A robotics research group that publishes its hardware designs needs a seven-axis collaborative arm. It is mounted sideways on a stand, like the shoulder of a torso. People will work within its reach, moving small parts, and the elbow must be able to swing aside while the tool stays still. Partner groups must be able to build and repair it with hand tools.

About ten arms a year are wanted, as a middle-priced product. They run indoors, in clean air at 10 to 35 °C. The group builds its rigs from 40 mm T-slot profile with 8 mm slots, and the stand may be anchored to the floor. Its tools fit six M5 threads and two 3 mm dowels on a 62 mm circle.

The maker is a prototype workshop with machining, sheet metal, welding, printing and electronics assembly. Outside suppliers cast, mould, grind, heat-treat and coat.

| Need | Target or limit |
|---|---|
| Payload, centred at the tool face | 3 kg |
| Reach, shoulder pitch axis to tool face | at least 680 mm |
| Speed of axes 1–2 / 3–4 / 5–7 | 90 / 120 / 180 °/s |
| Travel each way, roll / pitch axes | at least 150° / 105° |
| Mass of the arm without stand | at most 20 kg |
| Floor area of the stand | at most 1 × 1 m |
| First axis | horizontal, 400 to 520 mm above the floor |
| Supply | 48 V DC, 600 W |
| Stop | axes held without power; one shorted wire must not defeat it |
| Contact with people | within ISO/TS 15066, shown by measurement |
| Cables | no loose loops outside the arm |

# The design

**Reach, and what it asks of each axis**

I start with the stretched arm, because it sizes everything nearer the root. Two 340 mm links and 74 mm from the last crossing to the tool face give 754 mm. At the required 680 mm the elbow is then still bent by about 50°, clear of the stretched position where the arm loses a direction of motion.

I estimate the links from the shoulder outward at 2.2, 2.3, 1.6, 2.0 and 1.9 kg. About J2, leaving out the shoulder link, which sits on the axis: 3 × 0.754 + 1.9 × 0.66 + 2.0 × 0.63 + 1.6 × 0.32 + 2.3 × 0.29 = 5.95 kg m, or 58 Nm; with J3 a quarter turn and J5 almost half a turn round, the side offsets make it about 61 Nm. J1 sees more. The arm sits another 86 mm out, and its side offsets of 155, 137 and 137 mm lie square to that: √(7.3² + 3.6²) = 8.1 kg m, or 80 Nm. J3 is worst with the elbow at a right angle: √(2.4² + 1.8²) = 3.0 kg m, or 29 Nm. J4 needs about 24 Nm, J5 about 7 and J6 about 2.

**Side-by-side joints or forks**

A fork at each pitch axis would keep the links in one plane, but it needs a second bearing and a wide yoke, and the links collide when folded. I put each joint from J3 on in a barrel with a branch square to it, and set the next link 137 mm to the side. Folded links then pass each other with 43 mm between their skins, and all five outer joints share one mounting. The price is the offset load on J1, J3 and J5.

J2 stands 86 mm to one side of J1. The harness leaves J1 on its axis and drops through the bracket beside J2's case; with crossing axes it would run straight into that case. This costs J1 about 11 Nm.

**Three gears in two frames**

A planetary gear with 5 arc minutes of play would let the tool move 1.1 mm at 754 mm. I choose 100:1 strain wave gears, which also leave the middle hollow for cables. With 70 % efficiency, and capped by the gear:

| Axes | Gear size | Motor | Rated | Worst static load |
|---|---|---|---|---|
| J1, J2 | 25 | 1.2 Nm | 84 Nm | 80 Nm |
| J3, J4 | 17 | 0.6 Nm | 31 Nm | 29 Nm |
| J5 to J7 | 14 | 0.27 Nm | 10 Nm | 7 Nm |

Size 14 would fail at J3. Size 25 would carry J3 easily, but its case is 128 mm across against 87 mm. The required speeds turn the motors at 1500, 2000 and 3000 rev/min. J1 and J2 at full load and speed together take (80 + 61) × 1.57 / 0.7 = 316 W, which leaves 284 W for the other axes, winding losses and acceleration.

Each output runs in one crossed roller bearing, which carries tilt as well as thrust. At J3, J2's 200 Nm peak asks 4 × 200 / 0.076 = 10.5 kN of clamping. Six M3 screws at 1.3 Nm give about 13 kN, but tightening by torque scatters by about a quarter, and 9.8 kN would fall short. A higher torque that screws and threads can bear must be worked out before release. Both clamps stand 0.2 mm clear of their seats, so they still squeeze a bearing that is 0.12 mm narrow.

The wave generators are rigid and forgive little eccentricity. The circular spline is therefore the one register for gear case and motor housing, with 0.004 mm of play on each. These seats are turned to a gauge.

**Structure for ten arms a year**

Casting tools for so few bodies would never pay back, so most metal parts are turned or milled. Cases, bracket and flanges are 6061. Hubs, clamp discs and adapters are 7075, and the hubs are hard anodised under their seals. Motor shafts and cable tubes are ground 42CrMo4.

The long links are 80 × 1.5 mm tube, bonded and pinned to turned ends. Even J2's peak puts only 200,000 / 7,130 = 28 MPa of bending into the plain wall, and about three times that at the edges of its small holes. A milled link would add mass where it hurts most.

The first adapter carries the whole arm, and bends out of the plane of its ring. The others are up to 16 mm deep. This one has an 18 mm web and 28 mm cheeks. I estimate 45,000 Nm/rad against 17,000 for the shallow form, or 1.0 mm of sag at the tool instead of 2.6 mm, still to be measured.

The covers of the five outer joints are sintered PA12 halves, 2.5 mm thick. Moulds make no sense for 50 pairs a year. The closed ends have a 9 mm radius and 48 vents, because the motors cool in still air. Each gear is therefore sealed by itself.

**Cables that twist and a stop that survives a short**

External loops would snag people. Two power wires and a five-wire bus run from board to board through the hollow joints, as a 6.1 mm bundle in passages of 7 mm or more. Each twisting length is gripped at both ends, so no plug is pulled. The hardest case is J4 and J6: 135° each way in 144 mm.

Every joint has a spring-applied brake. J1's gives 1.3 × 100 = 130 Nm at the output against 80. Two stop channels run to every board, one feeding brakes and gate drivers, the other enabling them. Either one alone removes torque and closes the brakes, so a short to 48 V on one leaves the other working. The controllers' supply stays on.

Gears, motors, bearings, brakes, encoders, seals and connectors are bought. One drive board serves all seven joints.

**Standing on T-slot**

A welded frame would be stiff, but the group could not alter it. I use its own profile: two rails, three cross members, a column and two short beams that take the arm's foot. Stretched forward, the arm tips about the front feet with 6.5 kg m against 7.6 holding. A sudden stop would use that up, so the feet are anchored.

**Building and opening it**

The motor is built on the bench as a unit. The output bearing, hub and cup go together next, then the gear case and circular spline, in plain view from behind. The motor comes last, bringing in the wave generator. Encoder plate, board and cable holder follow. The arm grows outward from the foot, with each harness drawn through before its adapter is bolted down. Covers come off with M3 screws, and a hatch under the foot opens between the beams.

**Check against the brief**

- Payload 3 kg: to be tested. On estimated masses the rated torques cover it, but J1 and J3 have only about 5 % in hand, before the friction of the seals and of cold grease at 10 °C. The built links must be weighed and that friction measured; if the 5 % is used up, J1 needs a stronger motor and J3 a larger gear. Long holding at full stretch needs a heat test at 35 °C.
- Reach: met, 754 mm.
- Speeds: rated as asked; to be tested under load.
- Travel: met, at least 170° for rolls and 120° for pitches. Limits are in software, with no hard stops, and some combined poses are barred near the stand. A control fault could so overtwist the harness; hard stops, or a separate watch on the output encoders that cuts the torque, have yet to be designed.
- Arm mass: met by estimate, 17.3 kg. The specification gives 36.3 kg, stand included, which is the sum of the pieces; my opening budget of 31.6 kg would understate it by 4.7 kg.
- Floor area: met, 824 × 880 mm over the feet.
- First axis: met, horizontal at 460 mm.
- Supply: 48 V as asked; 600 W is to be tested, since the sum above leaves out the other axes, winding losses and acceleration. These have to be added up first, and the controller must cap the total.
- Stop: laid out for one short; to be tested with faults put in.
- Contact: missed until a measurement shows it. There is no torque sensor, so contact is felt only through motor current. The 43 mm between folded links clears a finger but not a hand. The controller must therefore slow J4 and J6 as the links close, and back off when a hand resists; neither function is shown yet. If the pinch, measured before release, still exceeds the limits, the covers of upper arm and forearm need pads that stop the arm when pressed, at some cost; torque sensors at the two outputs would lengthen the side offsets and use up J3's 5 %. The pads' thickness, which comes off the 43 mm, the force that trips them and their wiring into the stop are still to be worked out; the model doesn't have them.
- Cables: met; their twisting life is to be tested.
- Tool pattern: met, with six M5 threads and two 3 mm dowels that stand 6 mm proud; threads and empty holes would leave a tool without its register. Bought grippers on ISO 9409 patterns need an adapter plate.
- Elbow swinging aside with the tool still: met by the seventh axis, away from the ends of travel.
- Hand tools: met only with a set for each arm, which isn't in the model yet. Modules and covers need only keys, drivers, one of them with a torque setting, spanners, a side cutter, a hammer and punch for the pins, a soldering iron for the inserts and a setter for the rivet nuts, but bearings, seals and cable tubes need a small press, and wave generators a puller. The set must therefore hold a puller, and M6 rods of class 8.8 with turned plates, which are drawn together with spanners in place of the press; it adds a little to the price. The small cable tube is the hardest to press: 0.03 mm of grip on 10 mm gives about 68 MPa over 370 mm², and with a friction of 0.15 that takes 0.15 × 68 × 370 = 3.8 kN. One rod bears 11.6 kN, and passes through the tube's 8 mm bore.
- Ten a year at a middle price: processes suit it; not costed, so the price isn't shown until the parts list is priced.

design.py (build123d, millimetres) builds the pieces and their assembly, and ends with product, the parts list, where each made piece names the folder of its shop programs. Its other words: bodies: what moves as one, the first standing still; joins: how the copies of a body hold; joints: a tree, each at 0 in the pose drawn; couples: gears, screws, belts and cables; cables: drawn only; order: each copy with the way it comes from, and how far; show: about six seconds of the product at work; stands: false if it is held, hung or bolted down; mounted: what a wall, door or bench holds; yearly: how many are made in a year; spec: the ratings, loads, sizes and flows of such a product; drives: what moves each axis; tools: tool points with their payload. Part 1 of 3:

FILE: design.py
"""Seven-axis collaborative arm with dimpled covers, bolted sideways to a T-slot stand."""

from collections import defaultdict, namedtuple
from functools import cache
from math import atan2, cos, degrees, dist, hypot, radians, sin, sqrt
from types import SimpleNamespace

from build123d import *


# ================================================================ sizes

def polar(radius, angle, z=0.0):
    return radius * cos(radians(angle)), radius * sin(radians(angle)), z


class Pattern(namedtuple("Pattern", "circle count start")):
    """Holes evenly spaced on a pitch circle."""

    @property
    def angles(self):
        return [self.start + k * 360 / self.count for k in range(self.count)]

    def at(self, z=0.0):
        return [polar(self.circle / 2, angle, z) for angle in self.angles]


# A turned piece: the z of its front face, then (diameter, z where it ends) from front to back.
Steps = namedtuple("Steps", "front outside inside")
# Grooves side by side in a turned piece: root diameter, z of the first front flank, width, count, pitch.
Grooves = namedtuple("Grooves", "root front width count pitch", defaults=(1, 0))

# Metric screws: pitch, clearance hole, counterbore, head diameter, key. Cap screws are class 12.9; those in the arm go in
# with a sealing thread locker, which also shuts the hubs' threads against the grease
Thread = namedtuple("Thread", "pitch clear bore head key")
METRIC = {2: Thread(0.4, 2.4, 4.4, 3.8, 1.5), 2.5: Thread(0.45, 2.9, 5, 4.5, 2), 3: Thread(0.5, 3.4, 6, 5.5, 2.5), 4: Thread(0.7, 4.5, 7.5, 7, 3),
          5: Thread(0.8, 5.5, 9.5, 8.5, 4), 6: Thread(1, 6.6, 11, 10, 5), 8: Thread(1.25, 9, 15, 13, 6), 12: Thread(1.75, 13, 20, 18, 8)}
RUN_OUT = 3                 # pitches that a blind hole is drilled past its thread
LEAD_IN, SMALL_LEAD_IN, FLANGE_EDGE = 0.5, 0.3, 0.8          # chamfers on turned edges
# The wave generators are rigid, so the circular spline is the one register of gear case and motor housing. The seats of the motor's bearings
# are at size, and the registers between output bearing, cup, spline and rear flange are push fits, turned to a gauge, with this play
REGISTER = 0.004
PILOT_PLAY = 0.04           # taken off the spigot of an output flange; both halves are turned, to H7/g6
WIDE_PLAY = 0.1             # taken off any other spigot
FREE_PLAY = 0.2             # taken off a spigot that only presses an O-ring, and must not centre
BOND_GAP, LINK_GAP = 0.06, 0.3         # on the diameter of a bonded seat: machined, in a link tube's raw bore
PRESS, SLIP = 0.02, 0.03               # on the diameter; half the press in a ball bearing or a wave generator
# Under both clamps of a crossed roller bearing, which is sold up to 0.12 narrow, so that the screws always squeeze its rings.
# Those of a bearing ring are tightened crosswise, to 1.3 N m (M3) or 2.5 N m (M4)
CLAMP_GAP = 0.2
RUBBER_GRIP = 0.4           # on the diameter of a grommet

# Axes
AXIS_HEIGHT = 460           # J1 above the floor
J2_OUT, J2_ASIDE, J3_ABOVE = 292, 86, 155
LONG_LINK, SHORT_LINK = 340, 137
POSE = {1: 2.5, 2: 79.5, 3: 20.5, 4: -79, 5: 32, 6: 70.5, 7: -1}       # from the stretched arm
# To each side; within these the controller keeps the arm off the stand and off its own shoulder
TRAVEL = {1: 170, 2: 120, 3: 170, 4: 135, 5: 170, 6: 135, 7: 175}
RATIO, EFFICIENCY = 100, 0.7
PAYLOAD = 3                 # kg

# Joint modules: z = 0 is the face of the bearing ring
CROSSED_WIDTH, SEAL_LIP = 8, 1
HUB_SHOULDER, CASE_SPIGOT = 5, 7          # on the diameter: over that bearing's bore, and under its outside
O_RING_CORD, O_RING_DEPTH, O_RING_WIDTH = 1.5, 1.2, 2
DISC_RIM, DISC_SPIGOT, CUP_WALL, CAM_SEAL_WIDTH = 3, 1, 0.4, 3
GLAND, CASE_FLANGE, CASE_WALL = 4, 4.5, 3.5             # depth of the bore for the O-ring and the housing's spigot in the gear case; the housing's flange and wall
SHIM, END_PLAY = 0.5, 0.04  # the shim is picked to leave the motor shaft this play between its two bearings
WINDING_GAP, MOTOR_WALL = 1, 2
PIN_SINK, PIN_SPARE = 0.2, 1          # a cup's pin lies so far under the screws' heads, and so far from the end of its hole
FLAT_DEPTH, FLAT_PLAY, RING_FLAT = 0.4, 0.1, 0.2        # flats under the brake disc and the wave generator's set screws; under a code ring's
CAM_HUB, CAM_SCREW, TUBE_LIP, TUBE_CONE = 5, (3, 4), 1, (0.6, 2.2)          # the cone, so deep and so long, leads a cable tube into its seal
LEAD_SLOT, LEAD_ANGLE, SET_SCREW_ANGLE = 6, 342, 60
COLUMNS = Pattern(64, 3, 0)                     # steel standoffs under encoder plate, board and cable holder
STUD_SHORT, STUD_LONG, BOARD_STANDOFF = 4.5, 8, 12
PLATE_THICK, PLATE_PAD, PLATE_STEP, PLATE_ARM, PLATE_BOSS, PLATE_FILLET = 6, 4, 56, 9, 6, 4.5          # the encoder plate
PCB = 1.6
ENCODER_RING_D, ENCODER_RING_H, ENCODER_DISC, ENCODER_GAP = 34, 5.5, 1.5, 2
HEAD_D, HEAD_BORE, HEAD_SCREWS, HEAD_SCREW, HEAD_TAB = 42, 25, [polar(24, angle) for angle in (125, 245)], (2, 6), 171
BOARD_D, BOARD_BORE, BOARD_HOLE, BOARD_TURN = 70, 21, 3.2, 30
HOLDER_H, HOLDER_SPOKE, HOLDER_BAR, HOLDER_POST, HOLDER_SEAT, SLEEVE_H = 12, 8, 4, 8.4, 6, 6
HOLDER_RING, HOLDER_BRIDGE, HOLDER_TIE = 3, 2, 5.5          # the wall of its ring; the bridge over the edge sleeve; the cable tie behind the tube's tail

# Seats to ISO 15 for the 68 series ball bearings, and for crossed roller bearings of the 8 mm thin series;
# full_stack is the longest stator stack that a housing takes
LARGE_FRAME = dict(
    family="Large", outer=128, ring_length=37, hub_d=95, hub_face=1, hub_flange=10, hub_recess=(74, -10),
    hub_holes=Pattern(84, 6, 0), hub_thread=(5, 11.2), hub_run_out=RUN_OUT, spline_back=-57, split=-53.5, case_flange=101, collar=89,
    case_holes=Pattern(95, 6, 15), case_screw=(3, 10), case_sink=0,
    mount=-71, mount_holes=Pattern(117, 12, 15), mount_thread=10.5, mount_dowel=Pattern(117, 1, 0), body=88, mouth=76, full_stack=18, end_turns=7, fin_gaps=(-65, 10.5, 3, 12),
    bearing=(25, 37, 7), bearing_name="6805", shaft_seal=(32, 4), shaft_bore=20.5, shoulder=27, rotor_bore=36, nose=15,
    rear_spigot=3, rear_plate=6, rear_recess=(28, 12.5), rear_holes=Pattern(82, 3, 60), rear_screw=(3, 12), lead_radius=31,
    brake_holes=Pattern(49, 3, 0), head_standoff=28, tube_bore=13, tail_bearing=(15, 24, 5), tail_bearing_name="6802")
SMALL_FRAME = dict(
    family="Small", outer=87, ring_length=19, hub_d=71, hub_face=9, hub_recess=(46, -6),
    hub_holes=Pattern(62, 6, 30), hub_thread=(4, 7.6), hub_run_out=1.6, spline_back=-40.5, split=-40.5, case_flange=87, collar=71,
    case_holes=Pattern(79, 2, 101), case_screw=(2.5, 8), case_sink=2.6,
    mount=-45, mount_holes=Pattern(79, 6, 30), mount_thread=8.6, mount_dowel=Pattern(79, 1, 41), body=70, mouth=60, full_stack=13, end_turns=6, fin_gaps=(-48, 7, 3, 8.5),
    bearing=(17, 26, 5), bearing_name="6803", shaft_seal=(23, 3), shaft_bore=13, shoulder=19, rotor_bore=25, nose=11.5,
    rear_spigot=2, rear_plate=5, rear_recess=(21.5, 12.5), rear_holes=Pattern(65, 3, 60), rear_screw=(2.5, 10), lead_radius=26.5,
    brake_holes=Pattern(41, 3, 0), head_standoff=25, tube_bore=8, tail_bearing=(10, 19, 5), tail_bearing_name="6800")
LARGE_PILOT, LARGE_PILOT_H, LARGE_RELIEF = 106, 2.5, 109
KIDNEY_RADIUS, KIDNEY_WIDTH, KIDNEY_ARC, KIDNEY_FLOOR = 59.25, 6, 14, 3          # slots between the screws of the large ring and gear case
HUB_RECESS, HUB_WEB = (30, 12), 3                       # ring-shaped, in the large hub: mean radius, width; what it leaves
HUB_KIDNEY_ARC, HUB_KIDNEY_DEPTH = 36, 8                # between that hub's screws, but where the dowel is
CASE_RECESS, CASE_RECESS_DEPTH = (46, 6), 3.5           # ring-shaped, in the large gear case
SHAFT_HOLLOW, SHAFT_WEB = 31, 1.5                       # under the rotor of the large motor shaft: diameter; how far it ends inside the stack
REAR_POCKETS = {66: (60, 180), 46: (290,)}              # in a rear flange, between the brake's screws and the lead's slot: arc, and where
REAR_POCKET_WIDTH, REAR_FLOOR = 12, 2
LOBE, LOBE_ROOT, CASE_COLLAR, OVERCUT = 8.6, 6.5, 5, 0.3          # the smaller rings and cases are round but for their screws' lobes
HUB_DOWEL, HUB_DOWEL_D, HUB_DOWEL_DEPTH, SMALL_DOWEL_DEPTH = Pattern(84, 1, 270), 5, 8, 6.5


def module(**sizes):
    """The sizes of one joint module, with its stations along the axis."""
    s = SimpleNamespace(**sizes)
    s.tube = s.tail_bearing[0]
    s.hub_seal_back = s.seal_front - s.hub_seal[2]
    s.crossed_front = s.hub_seal_back - SEAL_LIP
    s.crossed_back = s.crossed_front - CROSSED_WIDTH
    s.ring_back = CLAMP_GAP - s.ring_length
    s.spigot_bore = s.crossed[1] - CASE_SPIGOT
    s.disc_front = s.crossed_back + DISC_SPIGOT
    s.hub_back = s.disc_front + CLAMP_GAP
    s.disc_back = s.crossed_back - DISC_RIM
    s.cup_front = s.spline_back + s.gear_length
    s.pin_end = s.cup_front - s.boss[1] + PIN_SINK
    s.pin_hole = s.pin_end + s.cup_pin[1] + PIN_SPARE - s.cup_front
    s.spline_front = s.spline_back + s.spline[1]
    s.spline_thread = s.spline_screw[1] - s.spline[1] + 0.5
    s.ledge = s.spline_front + s.spline_thread
    s.gland = s.spline[0] + 2 * O_RING_WIDTH
    s.cam_screw_z = s.nose - CAM_HUB / 2
    s.across_flats = s.bearing[0] - 1 - 2 * FLAT_DEPTH
    s.wall_front = s.spline_back - s.spline_screw[0] - 0.5
    s.shaft_seal_back = s.wall_front - s.shaft_seal[1]
    s.wall_back = s.shaft_seal_back - SEAL_LIP - s.bearing[2]
    s.lip_bore = s.shaft_seal[0] - 1.5
    s.stack_front = s.wall_back - WINDING_GAP - s.end_turns
    s.winding_back = s.stack_front - s.stack - s.end_turns
    s.housing_back = s.stack_front - s.full_stack - s.end_turns - WINDING_GAP - s.rear_spigot
    s.rear_bearing_back = s.housing_back + s.rear_spigot - s.bearing[2]
    s.flange_back = s.housing_back - s.rear_plate
    s.brake_back = s.flange_back - s.brake[1]
    s.plate_front = s.flange_back - s.head_standoff
    s.plate_back = s.plate_front - PLATE_THICK
    s.shaft_end = s.plate_front + PCB + ENCODER_GAP
    s.code_ring = s.plate_back - PCB - ENCODER_GAP
    s.board_front = s.plate_front - PLATE_PAD - BOARD_STANDOFF
    s.board_back = s.board_front - PCB
    s.tail = s.board_back - HOLDER_H
    s.tube_front = s.hub_recess[1] - TUBE_LIP
    s.tube_length = s.tube_front - s.tail
    s.o_ring = Grooves(s.crossed[1] - 2 * O_RING_DEPTH, s.crossed_back - 1.5, O_RING_WIDTH)
    s.fins = Grooves(s.stator + 2 * MOTOR_WALL, *s.fin_gaps)
    s.fins_back = s.fins.front - (s.fins.count - 1) * s.fins.pitch - s.fins.width
    s.rated = min(s.gear_torque, round(s.motor_torque * RATIO * EFFICIENCY))
    return s


# The gears mate as the catalogue cup sets of sizes 25, 17 and 14 do: boss, bore, screws and pin holes of the cup, seat and screws of the circular spline.
# Torques in N m, speeds in degrees a second
LARGE = module(
    **LARGE_FRAME, output="Large", size=25, ring_holes=Pattern(117, 12, 15), ring_screw=(4, 25), ring_sink=20, seal_front=-5, hub_seal=(95, 103, 5), crossed=(90, 106),
    rim_holes=Pattern(82, 12, 15), rim_screw=(3, 10), disc_bore=70, wall_recess=(28.5, 16),
    spline=(85, 10), spline_holes=Pattern(75, 12, 0), spline_screw=(4, 16), gear_length=34,
    cup=63.5, boss=(40, 3), cup_bore=20, cup_holes=Pattern(30, 8, 0), cup_screw=(6, 16, "cap"), cup_pins=Pattern(34, 2, 22.5), cup_pin=(4, 10),
    stator=76, stack=18, rotor=50, brake=(56, 17), brake_screw=(3, 25), brake_torque=1.3, motor_torque=1.2, gear_torque=87, peak=200, speed=90)
MEDIUM = module(
    **SMALL_FRAME, output="Medium", size=17, ring_holes=Pattern(82, 6, 30), ring_screw=(3, 25), ring_sink=0, seal_front=-1, hub_seal=(65, 73, 4), crossed=(60, 76),
    rim_holes=Pattern(54, 12, 15), rim_screw=(3, 10), disc_bore=46, hub_flange=9.5, hub_relief=Grooves(54, 6, 9),
    ring_d=81, waist=71, case_bore=63, wall_recess=(22, 12),
    spline=(60, 6.5), spline_holes=Pattern(54, 12, 0), spline_screw=(3, 12), gear_length=26.5,
    cup=43.2, boss=(27.2, 3), cup_bore=10, cup_holes=Pattern(19, 6, 0), cup_screw=(5, 12, "cap"), cup_pins=Pattern(21.5, 2, 30), cup_pin=(3, 8),
    stator=60, stack=13, rotor=37, brake=(48, 14), brake_screw=(3, 20), brake_torque=0.6, motor_torque=0.6, gear_torque=31, peak=70, speed=120)
SMALL = module(
    **SMALL_FRAME, output="Small", size=14, ring_holes=Pattern(79, 6, 30), ring_screw=(3, 20), ring_sink=5, seal_front=0, hub_seal=(55, 63, 5), crossed=(50, 66),
    rim_holes=Pattern(43, 8, 0), rim_screw=(2.5, 10), disc_bore=32, hub_flange=6.5, hub_relief=Grooves(50, 6, 10),
    ring_d=72, waist=58, case_bore=53, wall_recess=(19.5, 8),
    spline=(50, 6), spline_holes=Pattern(44, 6, 0), spline_screw=(3, 12), gear_length=23.5,
    cup=35.6, boss=(23, 2.4), cup_bore=11, cup_holes=Pattern(17, 6, 0), cup_screw=(4, 12, "slim"), cup_pins=Pattern(18.5, 2, 30), cup_pin=(3, 8),
    stator=50, stack=8, rotor=31, brake=(48, 12), brake_screw=(3, 18), brake_torque=0.35, motor_torque=0.27, gear_torque=10, peak=36, speed=180)
MODULES = {1: LARGE, 2: LARGE, 3: MEDIUM, 4: MEDIUM, 5: SMALL, 6: SMALL, 7: SMALL}

# Sockets, all on the back of the drive board: radius and angle in the module, and the piece that stands there
SOCKETS = {"power in": (18.5, 60, "Power plug"), "bus in": (28, 57, "Bus plug"), "power out": (18.5, 207, "Power plug"), "bus out": (24, 170, "Bus plug"),
           "motor": (27, 300, "Motor plug"), "brake": (20.5, 26, "Brake plug"),
           "motor encoder": (27, 139, "Encoder plug"), "output encoder": (27, 221, "Encoder plug")}
NOTCHES = {"motor": LEAD_ANGLE, "brake": 16, "motor encoder": HEAD_TAB, "output encoder": -HEAD_TAB}          # in the board's rim, for the joint's own leads
NOTCH_RADIUS, NOTCH_WIDTH = 32.5, 4.4
# Long, wide and high when mated. The harness is threaded with its bare crimp contacts, which are then clicked into their plugs
PLUGS = {"Power plug": (8.7, 7, 18), "Bus plug": (7.5, 4.2, 7.5), "Motor plug": (11.8, 5.2, 11), "Brake plug": (5.9, 4.5, 8), "Encoder plug": (8, 3, 6)}
HEAVY_PINS = {"Power plug": (2, 3.96, 1.8), "Motor plug": (3, 3.5, 1.9)}          # count, pitch, hole
POWER_PEG, POWER_PEG_D = (-3.25, 3.48), 1.6          # keys the Hirose DF63 header on the board
LATCHES = {"Power plug": (4, 1.5, 9), "Bus plug": (3, 0.8, 4)}          # on the side toward the rim

# Output flange; the last one is the tool flange
FLANGE_D, FLANGE_RIM, FLANGE_H, FLANGE_NECK, FLANGE_BORE, FLANGE_SINK, SPIGOT_H = 87, 4, 10, 73, 27, 4.5, 2
FLANGE_BOLTS, FLANGE_DOWELS, DOWEL_D = Pattern(62, 6, 0), Pattern(62, 2, -15), 3
FLANGE_KEY = FLANGE_DOWELS._replace(count=1)          # this hole also takes, from behind, the dowel that clocks the flange on its hub
FLANGE_SMALL_HOLES = [(2.5, Pattern(37, 3, 94)), (2, Pattern(34, 3, 70)), (2, Pattern(34, 3, 50)), (2, Pattern(34, 1, 0))]

# Black joints: z along the barrel toward its output, x along the branch, the origin where they cross
FLANGE_FACE = 74
RING_FACE = FLANGE_FACE - FLANGE_H - SMALL.hub_face
BARREL_D, BRANCH_D, COVER_WALL, BARREL_MOUTH = 94, 93.5, 2.5, 75
BARREL_FRONT, BARREL_BACK, END_RADIUS, BLEND, JOINT_GAP = 62, -114, 9, 14, 2
DIMPLE_D, DIMPLE_DEPTH, DIMPLE_PITCH, DIMPLE_STEP, DIMPLE_ROWS = 8.5, 1, 11.2, 13, 13
VENT_D, VENT_PITCH, VENT_COLUMN, VENT_FIELD, VENT_BLANK = 5, 8.8, 8.25, 34, 12
COVER_SCREWS = [(41, -108), (-41, -108), (-41.5, -9), (48, 48), (48, -48)]       # x, z of the screws across the split
COVER_SEAT, COVER_BORE, COVER_BOSS, INSERT_D = 6, 7, 10, 4
POCKET_WAYS, POCKET_REACH = [0, 180, 180, 45, -45], 6                            # each head lies in a pocket that is open this way, from x toward z
# How far from the split, and which way, each insert's hole comes out of the skin; its thin lip is cut back round there
INSERT_LIPS, LIP_D = [(16.5, -25), (16.5, 205), (18, 180), (10.5, 45), (10.5, -45)], 3.5
SIDE_SEAT, SIDE_BORE, SIDE_BOSS = 45, 6.4, 9                                     # screws into the skeleton
HOLDER_Z, HOLDER_EAR = -82.3, 34.5                                               # the ears pass the adapter's bore
ADAPTER_SCREW_X, TUBE_SCREW_X, TUBE_SCREW_FLOAT = 50, 239, 1.2                   # the tube's screw lies in a slot
SPARE_HOLE, TIE_HOLE, TIE_ASIDE = (0, -9), 2.5, 6.3
RIB_WIDTH, RIB_PLAY, RIB_Z = 2.5, 0.6, 46                                        # ribs that centre the covers
PROP_ANGLES, PROP_LENGTH = (55, 135), 8                                          # those that take a hand's push to the motor's rear flange

# Link adapter and link tube
ADAPTER_FACE, ADAPTER_D, ADAPTER_FOOT, ADAPTER_FOOT_D = SHORT_LINK - FLANGE_FACE, 86, 7, 74
ADAPTER_TOP, ADAPTER_RING, ADAPTER_WEB, ADAPTER_HALF = RING_FACE + SMALL.mount, 8, 16, 41.5
ADAPTER_TAPER, ADAPTER_HORN, ADAPTER_ROOM, ADAPTER_WINDOW = 30, 22, 88, (13, 32)
GLAND_THREAD, GLAND_PITCH, GLAND_STUD, GLAND_LENGTH = 12, 1.5, 8, 22          # a cable gland to EN 62444 in its foot
SHOULDER_WEB, SHOULDER_HORN = 18, -6                                # the adapter of J3 is this deep up to that x, but for the cables' way
CHEEK_DEPTH, CHEEK_Y, CHEEK_ROOT = 28, (35.5, 40), 4.2              # and deeper still in two cheeks, between the foot's screws and the cover
CHEEK_TRIM, TRIM_X, TRIM_CUTTER = 5, 13, 12
TUBE_D, TUBE_WALL, PLUG_PLATE, PLUG_COLLAR, PLUG_LENGTH, PLUG_BORES, TUBE_FOOT_PLATE = 80, 1.5, 9, 3, 18, (50, 73), 7
TUBE_LENGTH = LONG_LINK - SHORT_LINK - 2 * PLUG_COLLAR
TUBE_NUT_Z = LONG_LINK - TUBE_SCREW_X - FLANGE_FACE - PLUG_COLLAR
RIVET_NUT_D, RIVET_NUT_HEAD, RIVET_NUT_THREAD = 5, 0.8, (-3, -7.5)
TUBE_CLOCK, PASSAGE_D = 17, 9          # the near end's screws are turned so far that they and their driver pass holes in the far end, and the rivet nuts
TUBE_PIN, TUBE_PIN_Z = (3, 4), -12     # a spring pin through the tube's wall clocks each flange while it is bonded

# Base: z along J1 from the mounting face
FOOT_SIDE, FOOT_H, FOOT_CORNER, FOOT_BOLTS, FOOT_NOTCH, FOOT_NOTCH_H = 128, 21, 7, 110, 58, 10
FOOT_POCKET, FOOT_WEB, FOOT_PAD_CORNER, FOOT_SINK = 106, 4, 7, 1.5
PAD_POCKET, PAD_WALL = 12, 3                        # an L-shaped pocket under each pad, round its bolt
FOOT_SCREWS = [Pattern(119, 4, 15), Pattern(119, 4, -15)]
HATCH, HATCH_OPENING, HATCH_H, HATCH_SCREWS = (96, 67), (78, 62), 2, Pattern(88, 2, 90)      # the way to the board of J1
CONNECTOR_THREAD, CONNECTOR_PITCH, CONNECTOR_STUD, CONNECTOR_NUT = 16, 1.5, 8, 3             # M12 panel plugs to IEC 61076-2
CONNECTORS = [(10, 21, 0), (10, -21, 0)]
BASE_END = 217
BASE_LENGTH = BASE_END + LARGE.mount - FOOT_H
BASE_FLANGE, BASE_THICK, BASE_REAR, BASE_REAR_BORE, DRIVER_HOLE = 8, 48, 10, 110, 6
BASE_RELIEF = Grooves(124.5, -BASE_THICK, BASE_LENGTH - BASE_THICK - BASE_REAR)
POCKETS = LARGE.mount_holes._replace(start=0)
J1_CLOCK = POCKETS.angles[5] - LARGE.mount_holes.start          # turns its sockets away from the connectors, for the leads' slack
BASE_DOWEL = LARGE.mount_dowel._replace(start=LARGE.mount_dowel.start + J1_CLOCK)
BASE_HOLLOW_WIDTH, BASE_HOLLOW_ARC = 8, 6.5                                         # slots between the pockets
BASE_HOLLOWS = BASE_DOWEL._replace(count=POCKETS.count).angles[1:]
POCKET_WIDTH, POCKET_STRAIGHT, POCKET_LENGTH, POCKET_FLOOR, POCKET_CORNER = 12.5, 28, 37, 54.5, 2.6

# Shoulder bracket: x along J1 from the mounting face, z along J2
DISC_D, DISC_BACK = 110, BASE_END + LARGE.hub_face
DISC_FACE = J2_OUT - LARGE.outer / 2
PLATE_TOP, PLATE_H, PLATE_EDGE, PLATE_CORNER_X, PLATE_CORNER = -7, 16, -45, 270, 8
PLATE_ROOT = 6.2            # the cutter's radius where the plate meets the disc
RIB_Y, RIB_TOP, RIB_KNEE, RIB_TOE, RIB_ROOT, RIB_BEND = (-2, 8), 53, 270, 298, 8.5, 8
WINDOW_D, WINDOW_END, WINDOW_CORNER, WINDOW_WIDTH = 50, 260, 8, 47
PLATE_HOLES = [(290, -11), (270, -37)]
J2_FACE, J2_CLOCK = PLATE_TOP - LARGE.mount, -120
SHOULDER_H = J3_ABOVE - ADAPTER_FACE - J2_FACE - LARGE.hub_face
SHOULDER_BASE, SHOULDER_SINK, SHOULDER_THREAD, SHOULDER_HOLLOW = 12, 5.5, 11, [(53, 10), (66, -SPIGOT_H)]
MOTOR_COVER_D, MOTOR_COVER_H, MOTOR_COVER_WALL, MOTOR_COVER_LUG = 97, 111, 2, 4
MOTOR_COVER_LUGS, MOTOR_COVER_CORNER = Pattern(117, 3, 60), 6
DUCT_WIDTH, DUCT_END, DUCT_SLOPE = 48, (234, -26), (70, 135, 30)     # its far corner; from where to where its floor rises, and to what depth

# Stand: 40 series T-slot profile with 8 mm slots
CELL, SLOT_MOUTH, SLOT_LIP, SLOT_WIDE, SLOT_DEPTH, SLOT_FLOOR, CORE_D = 40, 8.2, 4.3, 20, 12.3, 8, 10.2
PROFILE_WALL, CORNER_VOID = 2.2, 5.6
BEAM_LENGTH, COLUMN_X, FRAME_TOP = 280, -120, 105
SIDE_RAIL, CROSS_RAIL = 880, 624
COLUMN_PLATE, COLUMN_PLATE_H, COLUMN_PLATE_BOLTS = 240, 15, (82, 108)
COLUMN_LENGTH = AXIS_HEIGHT + FOOT_BOLTS / 2 + CELL / 2 - FRAME_TOP - COLUMN_PLATE_H
CORE_THREAD, SUNK_HEAD = 26, 26.9          # the profile's cores are sold to be tapped M12
ANGLE_LEG, ANGLE_H, ANGLE_WALL = 50, 38, 6          # bought corner brackets

# Cables
# The harness's three runs: diameter, radius and angle in the bundle, socket, and the side of its plug that it takes
Run = namedtuple("Run", "d radius angle socket side")
HARNESS = {"plus": Run(2.4, 1.85, -42, "power", -1), "minus": Run(2.4, 1.85, 42, "power", 1), "bus": Run(3.4, 1.3, 180, "bus", 0)}
BUNDLE, LAY = 6.1, SOCKETS["power out"][1]          # over the three runs; the way that the power pair faces at a holder
CABLE_BEND, CABLE_LANE, BUS_LANE, LOOP_BEND, LOOP_TURN, DUCT_SLANT = 14, 39.5, 14, 12, 18, 70
PLUG_BENDS = {"plus": 8, "minus": 11, "bus": 12}          # from the lane into the board
TIE_BENDS = {"bus": 10.5}          # from the board to the holder's tie; the power pair makes half circles
TIE_WIDTH, TIE_THICK, TIE_HEAD = 2.5, 1, (4.5, 3.5, 4)
SADDLE_FACE, SADDLE_THICK, SADDLE_WAIST, SADDLE_CAP = 2.2, 3.5, 3, 1.5          # the saddle that a tie draws the bundle onto
ANCHOR_SCREWS, ANCHOR_SCREW, ANCHOR_H, ANCHOR_BAR, ANCHOR_BOSS, ANCHOR_BORE, ANCHOR_TIE = Pattern(62, 2, 0), (3, 10), 4, 9, 18, 8, 12          # behind the bracket's window

UP, DOWN = (Align.CENTER, Align.CENTER, Align.MIN), (Align.CENTER, Align.CENTER, Align.MAX)
FLIP, OVER = Rot(0, 180, 0), Rot(180, 0, 0)

# ================================================================ features


def outlines(steps, lead_in=LEAD_IN, least=SMALL_LEAD_IN):
    """Outside and inside of a turned piece as (radius, z) from front to back, each open edge chamfered."""
    sides = []
    for rows in (steps.outside, steps.inside):
        starts = [steps.front] + [z for _, z in rows]
        sides.append([p for (d, end), start in zip(rows, starts) for p in ((d / 2, start), (d / 2, end))])
    loop, broken = sides[0] + sides[1][::-1], ([], [])
    corners = [(loop[k - 1], b, loop[(k + 1) % len(loop)]) for k, b in enumerate(loop)]
    convex = {b for a, b, c in corners if (b[0] - a[0]) * (c[1] - b[1]) < (b[1] - a[1]) * (c[0] - b[0])}
    for k, (a, b, c) in enumerate(corners):
        size = min(lead_in, max(least, round(0.3 * min(dist(a, b), dist(b, c)), 1)))
        fits = size and b in convex and all(dist(b, p) > size * (1 + (p in convex)) + 0.09 for p in (a, c))
        ends = [tuple(v + (w - v) * size / dist(b, p) for v, w in zip(b, p)) for p in (a, c)]
        broken[k >= len(sides[0])].extend(ends if fits else [b])
    return broken[0], broken[1][::-1]


def half_section(points):
    with BuildSketch(Plane.XZ) as section:
        with BuildLine():
            Polyline(*points, close=True)
        make_face()
    return section.sketch


def turn(steps, lead_in=LEAD_IN):
    outside, inside = outlines(steps, lead_in)
    revolve(half_section(outside + inside[::-1]), Axis.Z)


def groove(grooves, open_to):
    for k in range(grooves.count):
        front = grooves.front - k * grooves.pitch
        corners = [(grooves.root / 2, front), (open_to / 2, front), (open_to / 2, front - grooves.width), (grooves.root / 2, front - grooves.width)]
        revolve(half_section(corners), Axis.Z, mode=Mode.SUBTRACT)


def from_back(points):
    return [Pos(*p) * FLIP for p in points]


def drill(places, d, depth):
    with Locations(*places):
        Cylinder(d / 2, depth, align=DOWN, mode=Mode.SUBTRACT)


def tap_blind(places, size, depth, run_out=RUN_OUT):
    drill(places, size, depth)
    drill(places, size - METRIC[size].pitch, depth + run_out * METRIC[size].pitch)


def counterbore(places, size, sink, depth):
    drill(places, METRIC[size].clear, depth)
    drill(places, METRIC[size].bore, sink)


def ring(bore, outer, height, lead_in=0.3):
    """A plain ring that stands on z = 0."""
    with BuildPart() as part:
        turn(Steps(height, [(outer, 0)], [(bore, 0)]), lead_in)
    return part.part


def ring_recess(radius, width, low, high):
    groove(Grooves(2 * radius - width, high, high - low), 2 * radius + width)


def bore_lead_in(place, d):
    """Chamfers the mouth of a milled bore."""
    with Locations(place):
        Cone(d / 2, d / 2 + LEAD_IN, LEAD_IN, align=DOWN, mode=Mode.SUBTRACT)


def two_flats(across, low, high):
    """What lies beyond two flats that face +x and -x."""
    with BuildPart() as part:
        with Locations(*[(side * (across / 2 + 2), 0, low) for side in (1, -1)]):
            Box(4, across, high - low, align=UP)
    return part.part


# ================================================================ joint modules

def lobed(d, beside=(), screws=SMALL.mount_holes):
    """A circle with a rib out to each screw; beside: the angles of further holes, which widen a rib."""
    reach = screws.circle / 2
    with BuildSketch() as outline:
        Circle(d / 2 + LOBE_ROOT)
        with Locations(*[Rot(0, 0, angle) * Pos(reach / 2, 0) for angle in (*screws.angles, *beside)]):
            SlotCenterToCenter(reach, LOBE + 2 * LOBE_ROOT)
        offset(amount=-LOBE_ROOT)
    return outline.sketch


WIDE_LOBES = (*SMALL.case_holes.angles, *SMALL.mount_dowel.angles)


def cut_lobes(outline, low, high):
    with BuildSketch(Plane.XY.offset(low)) as scrap:
        Circle(SMALL.outer)
        add(outline, mode=Mode.SUBTRACT)
    extrude(scrap.sketch, amount=high - low, mode=Mode.SUBTRACT)


KIDNEYS = LARGE.ring_holes._replace(start=LARGE.mount_dowel.start).angles          # in the gear case, the dowel stands in place of the first
HUB_KIDNEYS = [angle for angle in LARGE.hub_holes._replace(start=30).angles if angle != HUB_DOWEL.start]


def cut_kidneys(angles, low, high, radius=KIDNEY_RADIUS, arc=KIDNEY_ARC, width=KIDNEY_WIDTH):
    with BuildSketch(Plane.XY.offset(low)) as slots:
        for angle in angles:
            SlotArc(Edge.make_circle(radius, start_angle=-arc / 2, end_angle=arc / 2).rotate(Axis.Z, angle), width)
    extrude(slots.sketch, amount=high - low, dir=(0, 0, 1), mode=Mode.SUBTRACT)


def thread_depth(screw, clamped):
    return round(screw[1] - clamped + 1.6 * METRIC[screw[0]].pitch, 1)


def ring_steps(s):
    under_heads = [(s.ring_d - 0.4, -s.ring_sink)] if s is SMALL else []
    return Steps(0, [*under_heads, (s.outer, s.ring_back)],
                 [(s.hub_seal[1], s.hub_seal_back), (s.hub_seal[1] - 2, s.crossed_front), (s.crossed[1], s.ring_back)])


def bearing_ring(s):
    """Holds the hub seal, and draws the outer ring of the crossed roller bearing onto the gear case's spigot.
    The seal is smaller than the bearing, so that the shoulder has solid wall behind it."""
    with BuildPart() as part:
        turn(ring_steps(s))
        if s is LARGE:
            counterbore(s.ring_holes.at(), s.ring_screw[0], s.ring_sink, s.ring_length)
            cut_kidneys(KIDNEYS, s.ring_back, -KIDNEY_FLOOR)
        else:
            drill(s.ring_holes.at(), METRIC[s.ring_screw[0]].clear, s.ring_length)
            cut_lobes(lobed(s.ring_d), s.ring_back, 0)
    return part.part


CASE_RELIEF = Grooves(LARGE_RELIEF, LARGE.split - 0.5, LARGE.split - LARGE.mount - 3)


def gear_case_steps(s):
    if s is LARGE:
        end = s.mount - LARGE_PILOT_H
        outside, ahead, behind = [(s.outer, s.mount), (LARGE_PILOT - WIDE_PLAY, end)], [(s.spigot_bore, s.ledge)], [(s.case_flange + 1, end)]
    else:
        outside, ahead, behind = [(s.outer, s.split)], [(s.spigot_bore, -s.ring_length - 2), (s.case_bore, s.ledge)], []
    return Steps(s.crossed_back, [(s.crossed[1] - REGISTER, -s.ring_length), *outside],
                 [*ahead, (s.cup + 2.5, s.spline_front), (s.spline[0] + REGISTER, s.split + GLAND), (s.gland, s.split), *behind])


def gear_case_threads(s):
    """Depths of the blind threads for the bearing ring and the housing, and the z where those for the mounting start."""
    return thread_depth(s.ring_screw, s.ring_length - s.ring_sink), thread_depth(s.case_screw, CASE_FLANGE - s.case_sink), s.mount if s is LARGE else s.split


def mount_dowel_hole(s):
    return (HUB_DOWEL_D, HUB_DOWEL_DEPTH) if s is LARGE else (DOWEL_D, SMALL_DOWEL_DEPTH)


def gear_case(s):
    """Clamps the bearing's outer ring, and carries the joint on its mounting. It is open behind, so that the circular spline
    goes onto the cup in plain view, and the wave generator comes last, with the motor."""
    ring_depth, case_depth, foot = gear_case_threads(s)
    dowel_d, dowel_depth = mount_dowel_hole(s)
    with BuildPart() as part:
        turn(gear_case_steps(s))
        groove(s.o_ring, s.outer)
        if s is LARGE:
            groove(CASE_RELIEF, s.case_flange)
            ring_recess(*CASE_RECESS, s.ledge - CASE_RECESS_DEPTH, s.ledge)
            cut_kidneys(KIDNEYS[1:], s.mount, -s.ring_length)
        else:
            cut_lobes(lobed(s.ring_d, WIDE_LOBES), s.split, -s.ring_length)
            cut_lobes(lobed(s.waist, WIDE_LOBES), s.split, -s.ring_length - CASE_COLLAR)
        tap_blind(s.ring_holes.at(-s.ring_length), s.ring_screw[0], ring_depth)
        tap_blind(from_back(s.mount_holes.at(foot)), 4, s.mount_thread)
        tap_blind(from_back(s.case_holes.at(s.split)), s.case_screw[0], case_depth)
        drill(from_back(s.spline_holes.at(s.spline_front)), s.spline_screw[0], s.spline_thread)
        drill(from_back(s.mount_dowel.at(foot)), dowel_d - PRESS, dowel_depth)
    return part.part


def housing_steps(s):
    stator_seat = [(s.stator + BOND_GAP, s.winding_back)] if s.stator < s.mouth else []
    return Steps(s.split + GLAND - O_RING_DEPTH,
                 [(s.gland - FREE_PLAY, s.split), (s.case_flange, s.split - CASE_FLANGE), (s.collar - WIDE_PLAY, s.fins.front - 1), (s.body, s.housing_back)],
                 [(s.spline[0] + REGISTER, s.wall_front), (s.shaft_seal[0], s.shaft_seal_back), (s.lip_bore, s.shaft_seal_back - SEAL_LIP),
                  (s.bearing[1], s.wall_back), (s.stator - 2, s.stack_front), *stator_seat, (s.mouth + BOND_GAP, s.housing_back)])


def housing_end(s):
    """Behind the fins the wall is thick only at the rear flange's screws; the cutter stays clear of the fins' root."""
    return lobed(s.mouth + 2 * (MOTOR_WALL + OVERCUT), screws=s.rear_holes)


def housing(s):
    """The finned motor case. It is centred on the circular spline and squeezes an O-ring round it, and its wall holds the shaft's seal and bearing.
    The smaller ones lie between gear case and adapter; two sunk screws keep them on the gear case until then."""
    with BuildPart() as part:
        turn(housing_steps(s), SMALL_LEAD_IN)
        groove(s.fins, s.outer)
        ring_recess(*s.wall_recess, s.wall_back, s.wall_front - CASE_WALL)
        cut_lobes(housing_end(s), s.housing_back, s.fins_back)
        if s is LARGE:
            drill(s.case_holes.at(s.split), METRIC[s.case_screw[0]].clear, CASE_FLANGE)
        else:
            cut_lobes(lobed(s.waist, WIDE_LOBES), s.mount - OVERCUT, s.split)
            counterbore(from_back(s.case_holes.at(s.mount)), s.case_screw[0], s.case_sink, CASE_FLANGE)
            drill(s.mount_holes.at(s.split), METRIC[4].clear, CASE_FLANGE)
            drill(s.mount_dowel.at(s.split), DOWEL_D + FREE_PLAY, CASE_FLANGE)
        tap_blind(from_back(s.rear_holes.at(s.housing_back)), s.rear_screw[0], thread_depth(s.rear_screw, s.rear_plate))
    return part.part


def hub_steps(s):
    """The cup is centred by a spigot, or, where its bore is no wider than the cable tube, by the tube."""
    flange = [(s.hub_d, s.hub_face - s.hub_flange)] if s.hub_d > s.hub_seal[0] else []
    spigot = [(s.cup_bore + PRESS / 2, s.cup_front - s.boss[1] + 0.5)] if s.cup_bore > s.tube else []
    outside = [*flange, (s.hub_seal[0], s.crossed_front), (s.crossed[0], s.hub_back), (s.boss[0] + 3, s.cup_front), *spigot]
    return Steps(s.hub_face, outside, [s.hub_recess, (s.tube_bore, s.tube_front), (s.tube - PRESS, outside[-1][1])])


def rim_thread(s):
    """Blind where the hub's neck lies over it."""
    return s.hub_recess[1] - s.hub_back if s is SMALL else thread_depth(s.rim_screw, s.hub_back - s.disc_back)


def output_hub(s):
    """Runs in the crossed roller bearing. The gear's cup is screwed and pinned to its boss, and the cable tube is pressed in against its lip.
    The cup is centred by its bore alone: its two pins are spring pins, which give to the holes' scatter. Their holes are blind, to keep the grease in."""
    floor = s.hub_recess[1] - s.cup_front
    with BuildPart() as part:
        turn(hub_steps(s))
        if s is SMALL:
            drill(s.hub_holes.at(s.hub_face), s.hub_thread[0], s.hub_flange)
            drill(from_back(s.rim_holes.at(s.hub_back)), s.rim_screw[0], rim_thread(s))
        else:
            tap_blind(s.hub_holes.at(s.hub_face), *s.hub_thread, s.hub_run_out)
            tap_blind(from_back(s.rim_holes.at(s.hub_back)), s.rim_screw[0], rim_thread(s))
        if s is LARGE:
            drill(HUB_DOWEL.at(s.hub_face), HUB_DOWEL_D - PRESS, HUB_DOWEL_DEPTH)
            ring_recess(*HUB_RECESS, s.hub_back + HUB_WEB, s.hub_recess[1])
            cut_kidneys(HUB_KIDNEYS, s.hub_face - HUB_KIDNEY_DEPTH, s.hub_face, s.hub_holes.circle / 2, HUB_KIDNEY_ARC)
        else:
            groove(s.hub_relief, s.hub_recess[0] - 1)
            drill(FLANGE_KEY.at(s.hub_face), DOWEL_D + SLIP, SMALL_DOWEL_DEPTH)
        drill(s.cup_holes.at(s.hub_recess[1]), s.cup_screw[0], floor)
        drill(from_back(s.cup_pins.at(s.cup_front)), s.cup_pin[0], s.pin_hole)
    return part.part


def disc_steps(s):
    return Steps(s.disc_front, [(s.crossed[0] - WIDE_PLAY, s.crossed_back), (s.crossed[0] + HUB_SHOULDER, s.disc_back)], [(s.disc_bore, s.disc_back)])


def clamp_disc(s):
    """Clamps the bearing's inner ring on the hub, with its screws close beside it; it stands clear of the hub's back."""
    with BuildPart() as part:
        turn(disc_steps(s), SMALL_LEAD_IN)
        drill(s.rim_holes.at(s.disc_front), METRIC[s.rim_screw[0]].clear, s.disc_front - s.disc_back)
    return part.part


def shaft_steps(s):
    journal = s.bearing[0]
    return Steps(s.spline_back + s.nose,
                 [(journal - 1 + PRESS / 2, s.spline_back), (journal + PRESS / 2, s.wall_back), (s.shoulder, s.stack_front + 2.5),
                  (s.rotor_bore + 2, s.stack_front + 1), (s.rotor_bore - BOND_GAP, s.stack_front - s.full_stack - 1),
                  (s.shoulder, s.housing_back + s.rear_spigot), (journal + PRESS / 2, s.flange_back + 1),
                  (journal - 1, s.shaft_end + ENCODER_RING_H), (journal - 2, s.shaft_end)],
                 [(s.shaft_bore, s.shaft_end)])


def shaft_flats(s):
    """Across, from and to: for the wave generator's set screws, the brake disc and the code ring's set screw."""
    tip = s.spline_back + s.nose
    return [(s.across_flats, tip - CAM_HUB, tip), (s.across_flats, s.shaft_end, s.flange_back + 1),
            (s.bearing[0] - 2 - 2 * RING_FLAT, s.shaft_end, s.shaft_end + ENCODER_RING_H)]


SHAFT_RELIEF = Grooves(SHAFT_HOLLOW, LARGE.stack_front - SHAFT_WEB, LARGE.full_stack - 2 * SHAFT_WEB)


def motor_shaft(s):
    """From the front: seats of the wave generator, seal and bearing, rotor, rear bearing, brake disc and code ring, each with its lead-in."""
    with BuildPart() as part:
        turn(shaft_steps(s), SMALL_LEAD_IN)
        if s is LARGE:
            groove(SHAFT_RELIEF, s.shaft_bore - 1)
        for flats in shaft_flats(s):
            add(two_flats(*flats), mode=Mode.SUBTRACT)
    return part.part


def rear_steps(s):
    return Steps(s.housing_back + s.rear_spigot,
                 [(s.mouth + BOND_GAP - REGISTER, s.housing_back), (s.body - 0.2, s.flange_back)],
                 [(s.bearing[1], s.rear_bearing_back - SHIM - END_PLAY), (s.lip_bore, s.flange_back)])


def rear_flange(s):
    """Closes the motor; carries the rear bearing, the brake and the standoffs, and lets the motor's lead out."""
    height, (radius, width) = s.rear_spigot + s.rear_plate, s.rear_recess
    with BuildPart() as part:
        turn(rear_steps(s))
        ring_recess(radius, width, s.housing_back, s.housing_back + s.rear_spigot)
        for arc, angles in REAR_POCKETS.items():
            cut_kidneys(angles, s.flange_back + REAR_FLOOR, s.housing_back, radius, arc, REAR_POCKET_WIDTH)
        drill(from_back(s.rear_holes.at(s.flange_back)), METRIC[s.rear_screw[0]].clear, s.rear_plate)
        drill(from_back(s.brake_holes.at(s.flange_back)), s.brake_screw[0], s.rear_plate)
        drill(from_back(COLUMNS.at(s.flange_back)), 3, s.rear_plate)
        with BuildSketch(Plane.XY.offset(s.flange_back)):
            with Locations(Rot(0, 0, LEAD_ANGLE) * Pos(s.lead_radius + s.body / 4, 0)):
                SlotCenterToCenter(s.body / 2, LEAD_SLOT)
        extrude(amount=height, mode=Mode.SUBTRACT)
    return part.part


def tube_section(s):
    """Outside and inside of a cable tube as (radius, z), from the hub to the tail."""
    r, bore, (deep, long) = (s.tube + PRESS / 2) / 2, s.tube_bore / 2, TUBE_CONE
    return [(r - SMALL_LEAD_IN, s.tube_front), (r, s.tube_front - SMALL_LEAD_IN), (r, s.tail + long), (r - deep, s.tail)], [(bore, s.tube_front), (bore, s.tail)]


def tube_flat(s):
    """Its x, and from where to where it runs."""
    return s.tube / 2 - RING_FLAT, s.code_ring - ENCODER_RING_H, s.code_ring - ENCODER_DISC


def cable_tube(s):
    """Ground steel. It turns with the output, keeps the harness off the motor shaft, and carries the output's code ring beside its own ball bearing."""
    (outside, inside), (x, low, high) = tube_section(s), tube_flat(s)
    with BuildPart() as part:
        revolve(half_section(outside + inside[::-1]), Axis.Z)
        with Locations((x, 0, low)):
            Box(1, s.tube, high - low, align=(Align.MIN, Align.CENTER, Align.MIN), mode=Mode.SUBTRACT)
    return part.part


def encoder_plate_outline(s):
    with BuildSketch() as outline:
        Circle(s.tail_bearing[1] / 2 + PLATE_BOSS)
        with PolarLocations(0, COLUMNS.count, COLUMNS.start):
            Rectangle(BOARD_D, PLATE_ARM, align=(Align.MIN, Align.CENTER))
        Circle(BOARD_D / 2, mode=Mode.INTERSECT)
        fillet(outline.vertices().sort_by_distance((0, 0, 0))[:2 * COLUMNS.count], PLATE_FILLET)
    return outline.sketch


HEAD_HOLES = [(x, side * y, 0) for x, y, _ in HEAD_SCREWS for side in (1, -1)]


def encoder_plate(s):
    """Carries both read heads and the cable tube's bearing, so that the output's code ring and its head keep together; z = 0 is its back."""
    _, seat, width = s.tail_bearing
    with BuildPart() as part:
        extrude(encoder_plate_outline(s), amount=PLATE_THICK)
        add(ring(PLATE_STEP, 2 * BOARD_D, PLATE_THICK - PLATE_PAD, 0), mode=Mode.SUBTRACT)
        drill([FLIP], seat + PRESS / 2, width)
        drill([FLIP], seat - 2, PLATE_THICK)
        bore_lead_in(FLIP, seat + PRESS / 2)
        drill(from_back(COLUMNS.at()), METRIC[3].clear, PLATE_THICK)
        drill(from_back(HEAD_HOLES), HEAD_SCREW[0], PLATE_THICK)
    return part.part


def tie_loop(wider=0):
    """The outline round the bundle and its saddle."""
    with BuildSketch() as loop:
        with Locations((SADDLE_THICK / 2, 0)):
            SlotCenterToCenter(SADDLE_THICK, BUNDLE + 2 * wider)
    return loop.sketch


def saddle(root, tie):
    """A post beside the axis, hollowed for the bundle, with a waist that keeps the cable tie."""
    low, high = tie - SADDLE_WAIST / 2, tie + SADDLE_WAIST / 2
    with BuildPart() as part:
        for start, end, wider in ((root, low, TIE_THICK), (low, high, 0), (high, high + SADDLE_CAP, TIE_THICK)):
            with BuildSketch(Plane.XY.offset(start)):
                add(tie_loop(wider))
                Circle(BUNDLE / 2, mode=Mode.SUBTRACT)
                with Locations((SADDLE_FACE, 0)):
                    Rectangle(2 * BUNDLE, 2 * BUNDLE, align=(Align.MAX, Align.CENTER), mode=Mode.SUBTRACT)
            extrude(amount=end - start)
    return part.part


def cable_holder(s):
    """Holds the board down, and grips the harness on the axis behind the cable tube, so that no twist or pull reaches the plugs.
    It stands clear of the tube. The small one has braced ears for the covers."""
    post_radius, bore, waist = COLUMNS.circle / 2, s.tube / 2 + 1, HOLDER_H + HOLDER_TIE - SADDLE_WAIST / 2
    hub = bore + HOLDER_RING
    with BuildPart() as part:
        with BuildSketch(Plane.XY.offset(HOLDER_H - HOLDER_SPOKE)):
            Circle(hub)
            with PolarLocations(post_radius / 2, COLUMNS.count, COLUMNS.start):
                Rectangle(post_radius, HOLDER_BAR)
            if s is not LARGE:
                Rectangle(HOLDER_BAR, 2 * HOLDER_EAR)
                for side, post in zip((1, -1), COLUMNS.at()[1:]):
                    with Locations((0, side * (HOLDER_EAR - HOLDER_SPOKE / 2))):
                        Rectangle(HOLDER_SPOKE, HOLDER_SPOKE)
                    SlotArc(Edge.make_line(post, (0, side * (HOLDER_EAR - HOLDER_SPOKE / 2))), HOLDER_BAR)
            Circle(bore, mode=Mode.SUBTRACT)
        extrude(amount=HOLDER_SPOKE)
        with Locations(*COLUMNS.at()):
            Cylinder(HOLDER_POST / 2, HOLDER_H, align=UP)
        Cylinder(BOARD_D / 2, HOLDER_H, align=UP, mode=Mode.INTERSECT)
        drill(COLUMNS.at(HOLDER_H), METRIC[3].clear, HOLDER_H)
        with BuildSketch(Plane.XY.offset(HOLDER_SEAT)):
            with PolarLocations(post_radius + 2, COLUMNS.count, COLUMNS.start):
                SlotCenterToCenter(4, METRIC[3].bore)
        extrude(amount=HOLDER_H, mode=Mode.SUBTRACT)
        with BuildSketch(Plane.XZ):
            Polygon((bore, HOLDER_H), (hub + HOLDER_SPOKE, HOLDER_H), (hub, waist), (BUNDLE / 2 + 1, waist), (BUNDLE / 2 + 1, waist - HOLDER_BRIDGE),
                    (bore, waist - HOLDER_BRIDGE), align=None)
        extrude(amount=HOLDER_BAR / 2, both=True)
        add(saddle(waist - HOLDER_BRIDGE, HOLDER_H + HOLDER_TIE))
        if s is not LARGE:
            drill(ear_places(), INSERT_D, 7)
    return part.part


def ear_places():
    return [Pos(0, side * HOLDER_EAR, RING_FACE + SMALL.board_back - HOLDER_Z) * Rot(-90 * side, 0, 0) for side in (1, -1)]


def make_large_bearing_ring(): return bearing_ring(LARGE)
def make_medium_bearing_ring(): return bearing_ring(MEDIUM)
def make_small_bearing_ring(): return bearing_ring(SMALL)
def make_gear_case_25(): return gear_case(LARGE)
def make_gear_case_17(): return gear_case(MEDIUM)
def make_gear_case_14(): return gear_case(SMALL)
def make_housing_25(): return housing(LARGE)

def make_housing_17(): return housing(MEDIUM)
def make_housing_14(): return housing(SMALL)
def make_large_output_hub(): return output_hub(LARGE)
def make_medium_output_hub(): return output_hub(MEDIUM)
def make_small_output_hub(): return output_hub(SMALL)
def make_clamp_disc_25(): return clamp_disc(LARGE)
def make_clamp_disc_17(): return clamp_disc(MEDIUM)
def make_clamp_disc_14(): return clamp_disc(SMALL)
def make_large_motor_shaft(): return motor_shaft(LARGE)
def make_small_motor_shaft(): return motor_shaft(SMALL)
def make_large_rear_flange(): return rear_flange(LARGE)
def make_small_rear_flange(): return rear_flange(SMALL)
def make_large_cable_tube(): return cable_tube(LARGE)
def make_small_cable_tube(): return cable_tube(SMALL)
def make_large_encoder_plate(): return encoder_plate(LARGE)
def make_small_encoder_plate(): return encoder_plate(SMALL)
def make_large_cable_holder(): return cable_holder(LARGE)
def make_small_cable_holder(): return cable_holder(SMALL)


def on_board(angle):
    """The board lies with its top toward the joint's back, so the module's angles run the other way round on it."""
    return 180 + BOARD_TURN - angle


BOARD_HOLES = COLUMNS._replace(start=on_board(COLUMNS.start))


def board_outline():
    with BuildSketch() as outline:
        Circle(BOARD_D / 2)
        Circle(BOARD_BORE / 2, mode=Mode.SUBTRACT)
        with Locations(*[Rot(0, 0, on_board(angle)) * Pos(NOTCH_RADIUS + 2, 0) for angle in NOTCHES.values()]):
            SlotCenterToCenter(4, NOTCH_WIDTH, mode=Mode.SUBTRACT)
    return outline.sketch


def make_drive_board():
    with BuildPart() as part:
        extrude(board_outline(), amount=PCB)
        drill(BOARD_HOLES.at(PCB), BOARD_HOLE, PCB)
        for radius, angle, piece in SOCKETS.values():
            if piece in HEAVY_PINS:
                count, pitch, hole = HEAVY_PINS[piece]
                drill([Rot(0, 0, on_board(angle)) * Pos(radius, (k - (count - 1) / 2) * pitch, PCB) for k in range(count)], hole, PCB)
            if piece == "Power plug":
                drill([Rot(0, 0, on_board(angle)) * Pos(radius, 0, PCB) * Pos(POWER_PEG)], POWER_PEG_D, PCB)
    return part.part


# ================================================================ links

FLANGE_STEPS = Steps(FLANGE_H, [(FLANGE_D, FLANGE_H - FLANGE_RIM), (FLANGE_NECK, 0), (SMALL.hub_recess[0] - PILOT_PLAY, -SPIGOT_H)],
                     [(FLANGE_BORE, 6), (SMALL.hub_recess[0] - 4, -SPIGOT_H)])
FLANGE_WEB = FLANGE_H - FLANGE_STEPS.inside[0][1]


def make_output_flange():
    with BuildPart() as part:
        turn(FLANGE_STEPS, FLANGE_EDGE)
        counterbore(SMALL.hub_holes.at(FLANGE_H), SMALL.hub_thread[0], FLANGE_SINK, FLANGE_H)
        drill(FLANGE_BOLTS.at(FLANGE_H), 5, FLANGE_H)
        drill(FLANGE_DOWELS.at(FLANGE_H), DOWEL_D - PRESS, FLANGE_H)
        for d, pattern in FLANGE_SMALL_HOLES:
            drill(pattern.at(FLANGE_H), d, FLANGE_WEB)
    return part.part


SHOULDER_STEPS = Steps(SHOULDER_H, [(FLANGE_NECK, SHOULDER_BASE), (LARGE.hub_d, 0), (LARGE.hub_recess[0] - WIDE_PLAY, -SPIGOT_H)],
                       [(FLANGE_BORE, SHOULDER_H - 3), *SHOULDER_HOLLOW])


def make_shoulder_flange():
    """Takes the bolt circle of the J2 hub down to that of a link adapter."""
    with BuildPart() as part:
        turn(SHOULDER_STEPS)
        counterbore(LARGE.hub_holes.at(SHOULDER_BASE), LARGE.hub_thread[0], SHOULDER_SINK, SHOULDER_BASE)
        drill(HUB_DOWEL.at(SHOULDER_BASE), HUB_DOWEL_D + SLIP, SHOULDER_BASE)
        tap_blind(FLANGE_BOLTS.at(SHOULDER_H), 5, SHOULDER_THREAD)
        drill(FLANGE_DOWELS.at(SHOULDER_H), DOWEL_D - PRESS, HUB_DOWEL_DEPTH)
    return part.part


PLUG_STEPS = Steps(0, [(TUBE_D, -PLUG_COLLAR), (TUBE_D - 2 * TUBE_WALL - LINK_GAP, -PLUG_LENGTH)],
                   [(PLUG_BORES[0], -PLUG_PLATE), (PLUG_BORES[1], -PLUG_LENGTH)])
TUBE_FOOT_STEPS = PLUG_STEPS._replace(inside=[(PLUG_BORES[0] + 2, -TUBE_FOOT_PLATE), PLUG_STEPS.inside[1]])
PASSAGES, FOOT_DOWELS = FLANGE_BOLTS._replace(start=TUBE_CLOCK), FLANGE_DOWELS._replace(start=-FLANGE_DOWELS.start)
on_tube = lambda angle, z: Rot(0, 0, angle) * Pos(TUBE_D / 2, 0, z) * Rot(0, 90, 0)
TUBE_NUTS = [on_tube(angle, TUBE_NUT_Z) for angle in (90, -90)]
TUBE_PINS = [on_tube(0, z) for z in (-TUBE_PIN_Z - PLUG_COLLAR, TUBE_LENGTH + PLUG_COLLAR + TUBE_PIN_Z)]
FOOT_PIN, FLANGE_PIN = on_tube(TUBE_CLOCK, TUBE_PIN_Z), on_tube(0, TUBE_PIN_Z)


def make_tube_foot():
    """Bonded and pinned into the near end of a link tube; it is bolted to the output flange, and slips over its two dowels."""
    with BuildPart() as part:
        turn(TUBE_FOOT_STEPS)
        drill(FLANGE_BOLTS.at(), METRIC[5].clear, TUBE_FOOT_PLATE)
        drill(FOOT_DOWELS.at(), DOWEL_D + SLIP, TUBE_FOOT_PLATE)
        drill([FOOT_PIN], TUBE_PIN[0], TUBE_PIN[1])
    return part.part


def make_tube_flange():
    """Bonded and pinned into the far end; its threads and dowels take the adapter, and its passages let the near end's screws and driver in."""
    with BuildPart() as part:
        turn(PLUG_STEPS)
        drill(FLANGE_BOLTS.at(), 5, PLUG_PLATE)
        drill(PASSAGES.at(), PASSAGE_D, PLUG_PLATE)
        drill(FLANGE_DOWELS.at(), DOWEL_D - PRESS, PLUG_PLATE)
        drill([FLANGE_PIN], TUBE_PIN[0], TUBE_PIN[1])
    return part.part


def make_link_tube():
    with BuildPart() as part:
        turn(Steps(TUBE_LENGTH, [(TUBE_D, 0)], [(TUBE_D - 2 * TUBE_WALL, 0)]), 0)
        drill(TUBE_NUTS, RIVET_NUT_D, 2 * TUBE_WALL)
        drill(TUBE_PINS, TUBE_PIN[0], 2 * TUBE_WALL)
    return part.part


ADAPTER_HEEL = ADAPTER_FACE - ADAPTER_FOOT
ADAPTER_SIDES = [Pos(ADAPTER_SCREW_X, side * ADAPTER_HALF, 0) * Rot(-90 * side, 0, 0) for side in (1, -1)]
ADAPTER_MATE = Pos(ADAPTER_FACE, 0, 0) * Rot(0, -90, 0)          # the face of the flange that it stands on
ADAPTER_THREAD, ADAPTER_OVERCUT = 5.5, 0.5          # the cutter goes round the foot a little past its back


def adapter_sketches(shoulder):
    """The foot, the ring's outline, the window for the cables, and the room behind the ring for screw heads and cables."""
    side = [polar(ADAPTER_D / 2, 87)[:2], (ADAPTER_TAPER, ADAPTER_HALF), (ADAPTER_HEEL, ADAPTER_HALF)]
    window_x, width = ADAPTER_HEEL - ADAPTER_WINDOW[0] / 2, ADAPTER_WINDOW[1]
    with BuildSketch(Plane(ADAPTER_MATE)) as foot:
        Circle(ADAPTER_FOOT_D / 2)
    with BuildSketch(Plane.XY.offset(ADAPTER_TOP)) as outline:
        Circle(ADAPTER_D / 2)
        Polygon(*[(x, -y) for x, y in side], *side[::-1], align=None)
    with BuildSketch(Plane.XY.offset(ADAPTER_TOP)) as window:
        with Locations((window_x, 0)):
            SlotOverall(width, ADAPTER_WINDOW[0], rotation=90)
    with BuildSketch(Plane.XY.offset(ADAPTER_TOP - ADAPTER_RING)) as room:
        Circle(SMALL.body / 2 if shoulder else ADAPTER_ROOM / 2)
        Rectangle(window_x, width, align=(Align.MIN, Align.CENTER))
        with Locations((window_x, 0)):
            SlotOverall(width, ADAPTER_WINDOW[0], rotation=90)
        with Locations((SHOULDER_HORN if shoulder else ADAPTER_HORN, 0)):
            Rectangle(ADAPTER_D, 1.5 * ADAPTER_D, align=(Align.MAX, Align.CENTER))
    return foot.sketch, outline.sketch, window.sketch, room.sketch


def cheek_sketches():
    """What the cutter takes from between the cheeks, and from their outer corners."""
    with BuildSketch(Plane.XY.offset(ADAPTER_TOP - SHOULDER_WEB)) as between:
        RectangleRounded(2 * ADAPTER_HEEL, 2 * CHEEK_Y[0], CHEEK_ROOT)
    with BuildSketch(Plane.XY.offset(ADAPTER_TOP - CHEEK_DEPTH + CHEEK_TRIM)) as corners:
        with Locations(*[((TRIM_X + ADAPTER_HEEL) / 2, side * (CHEEK_Y[1] + TRIM_CUTTER / 2)) for side in (1, -1)]):
            SlotCenterToCenter(ADAPTER_HEEL - TRIM_X, TRIM_CUTTER)
    return between.sketch, corners.sketch
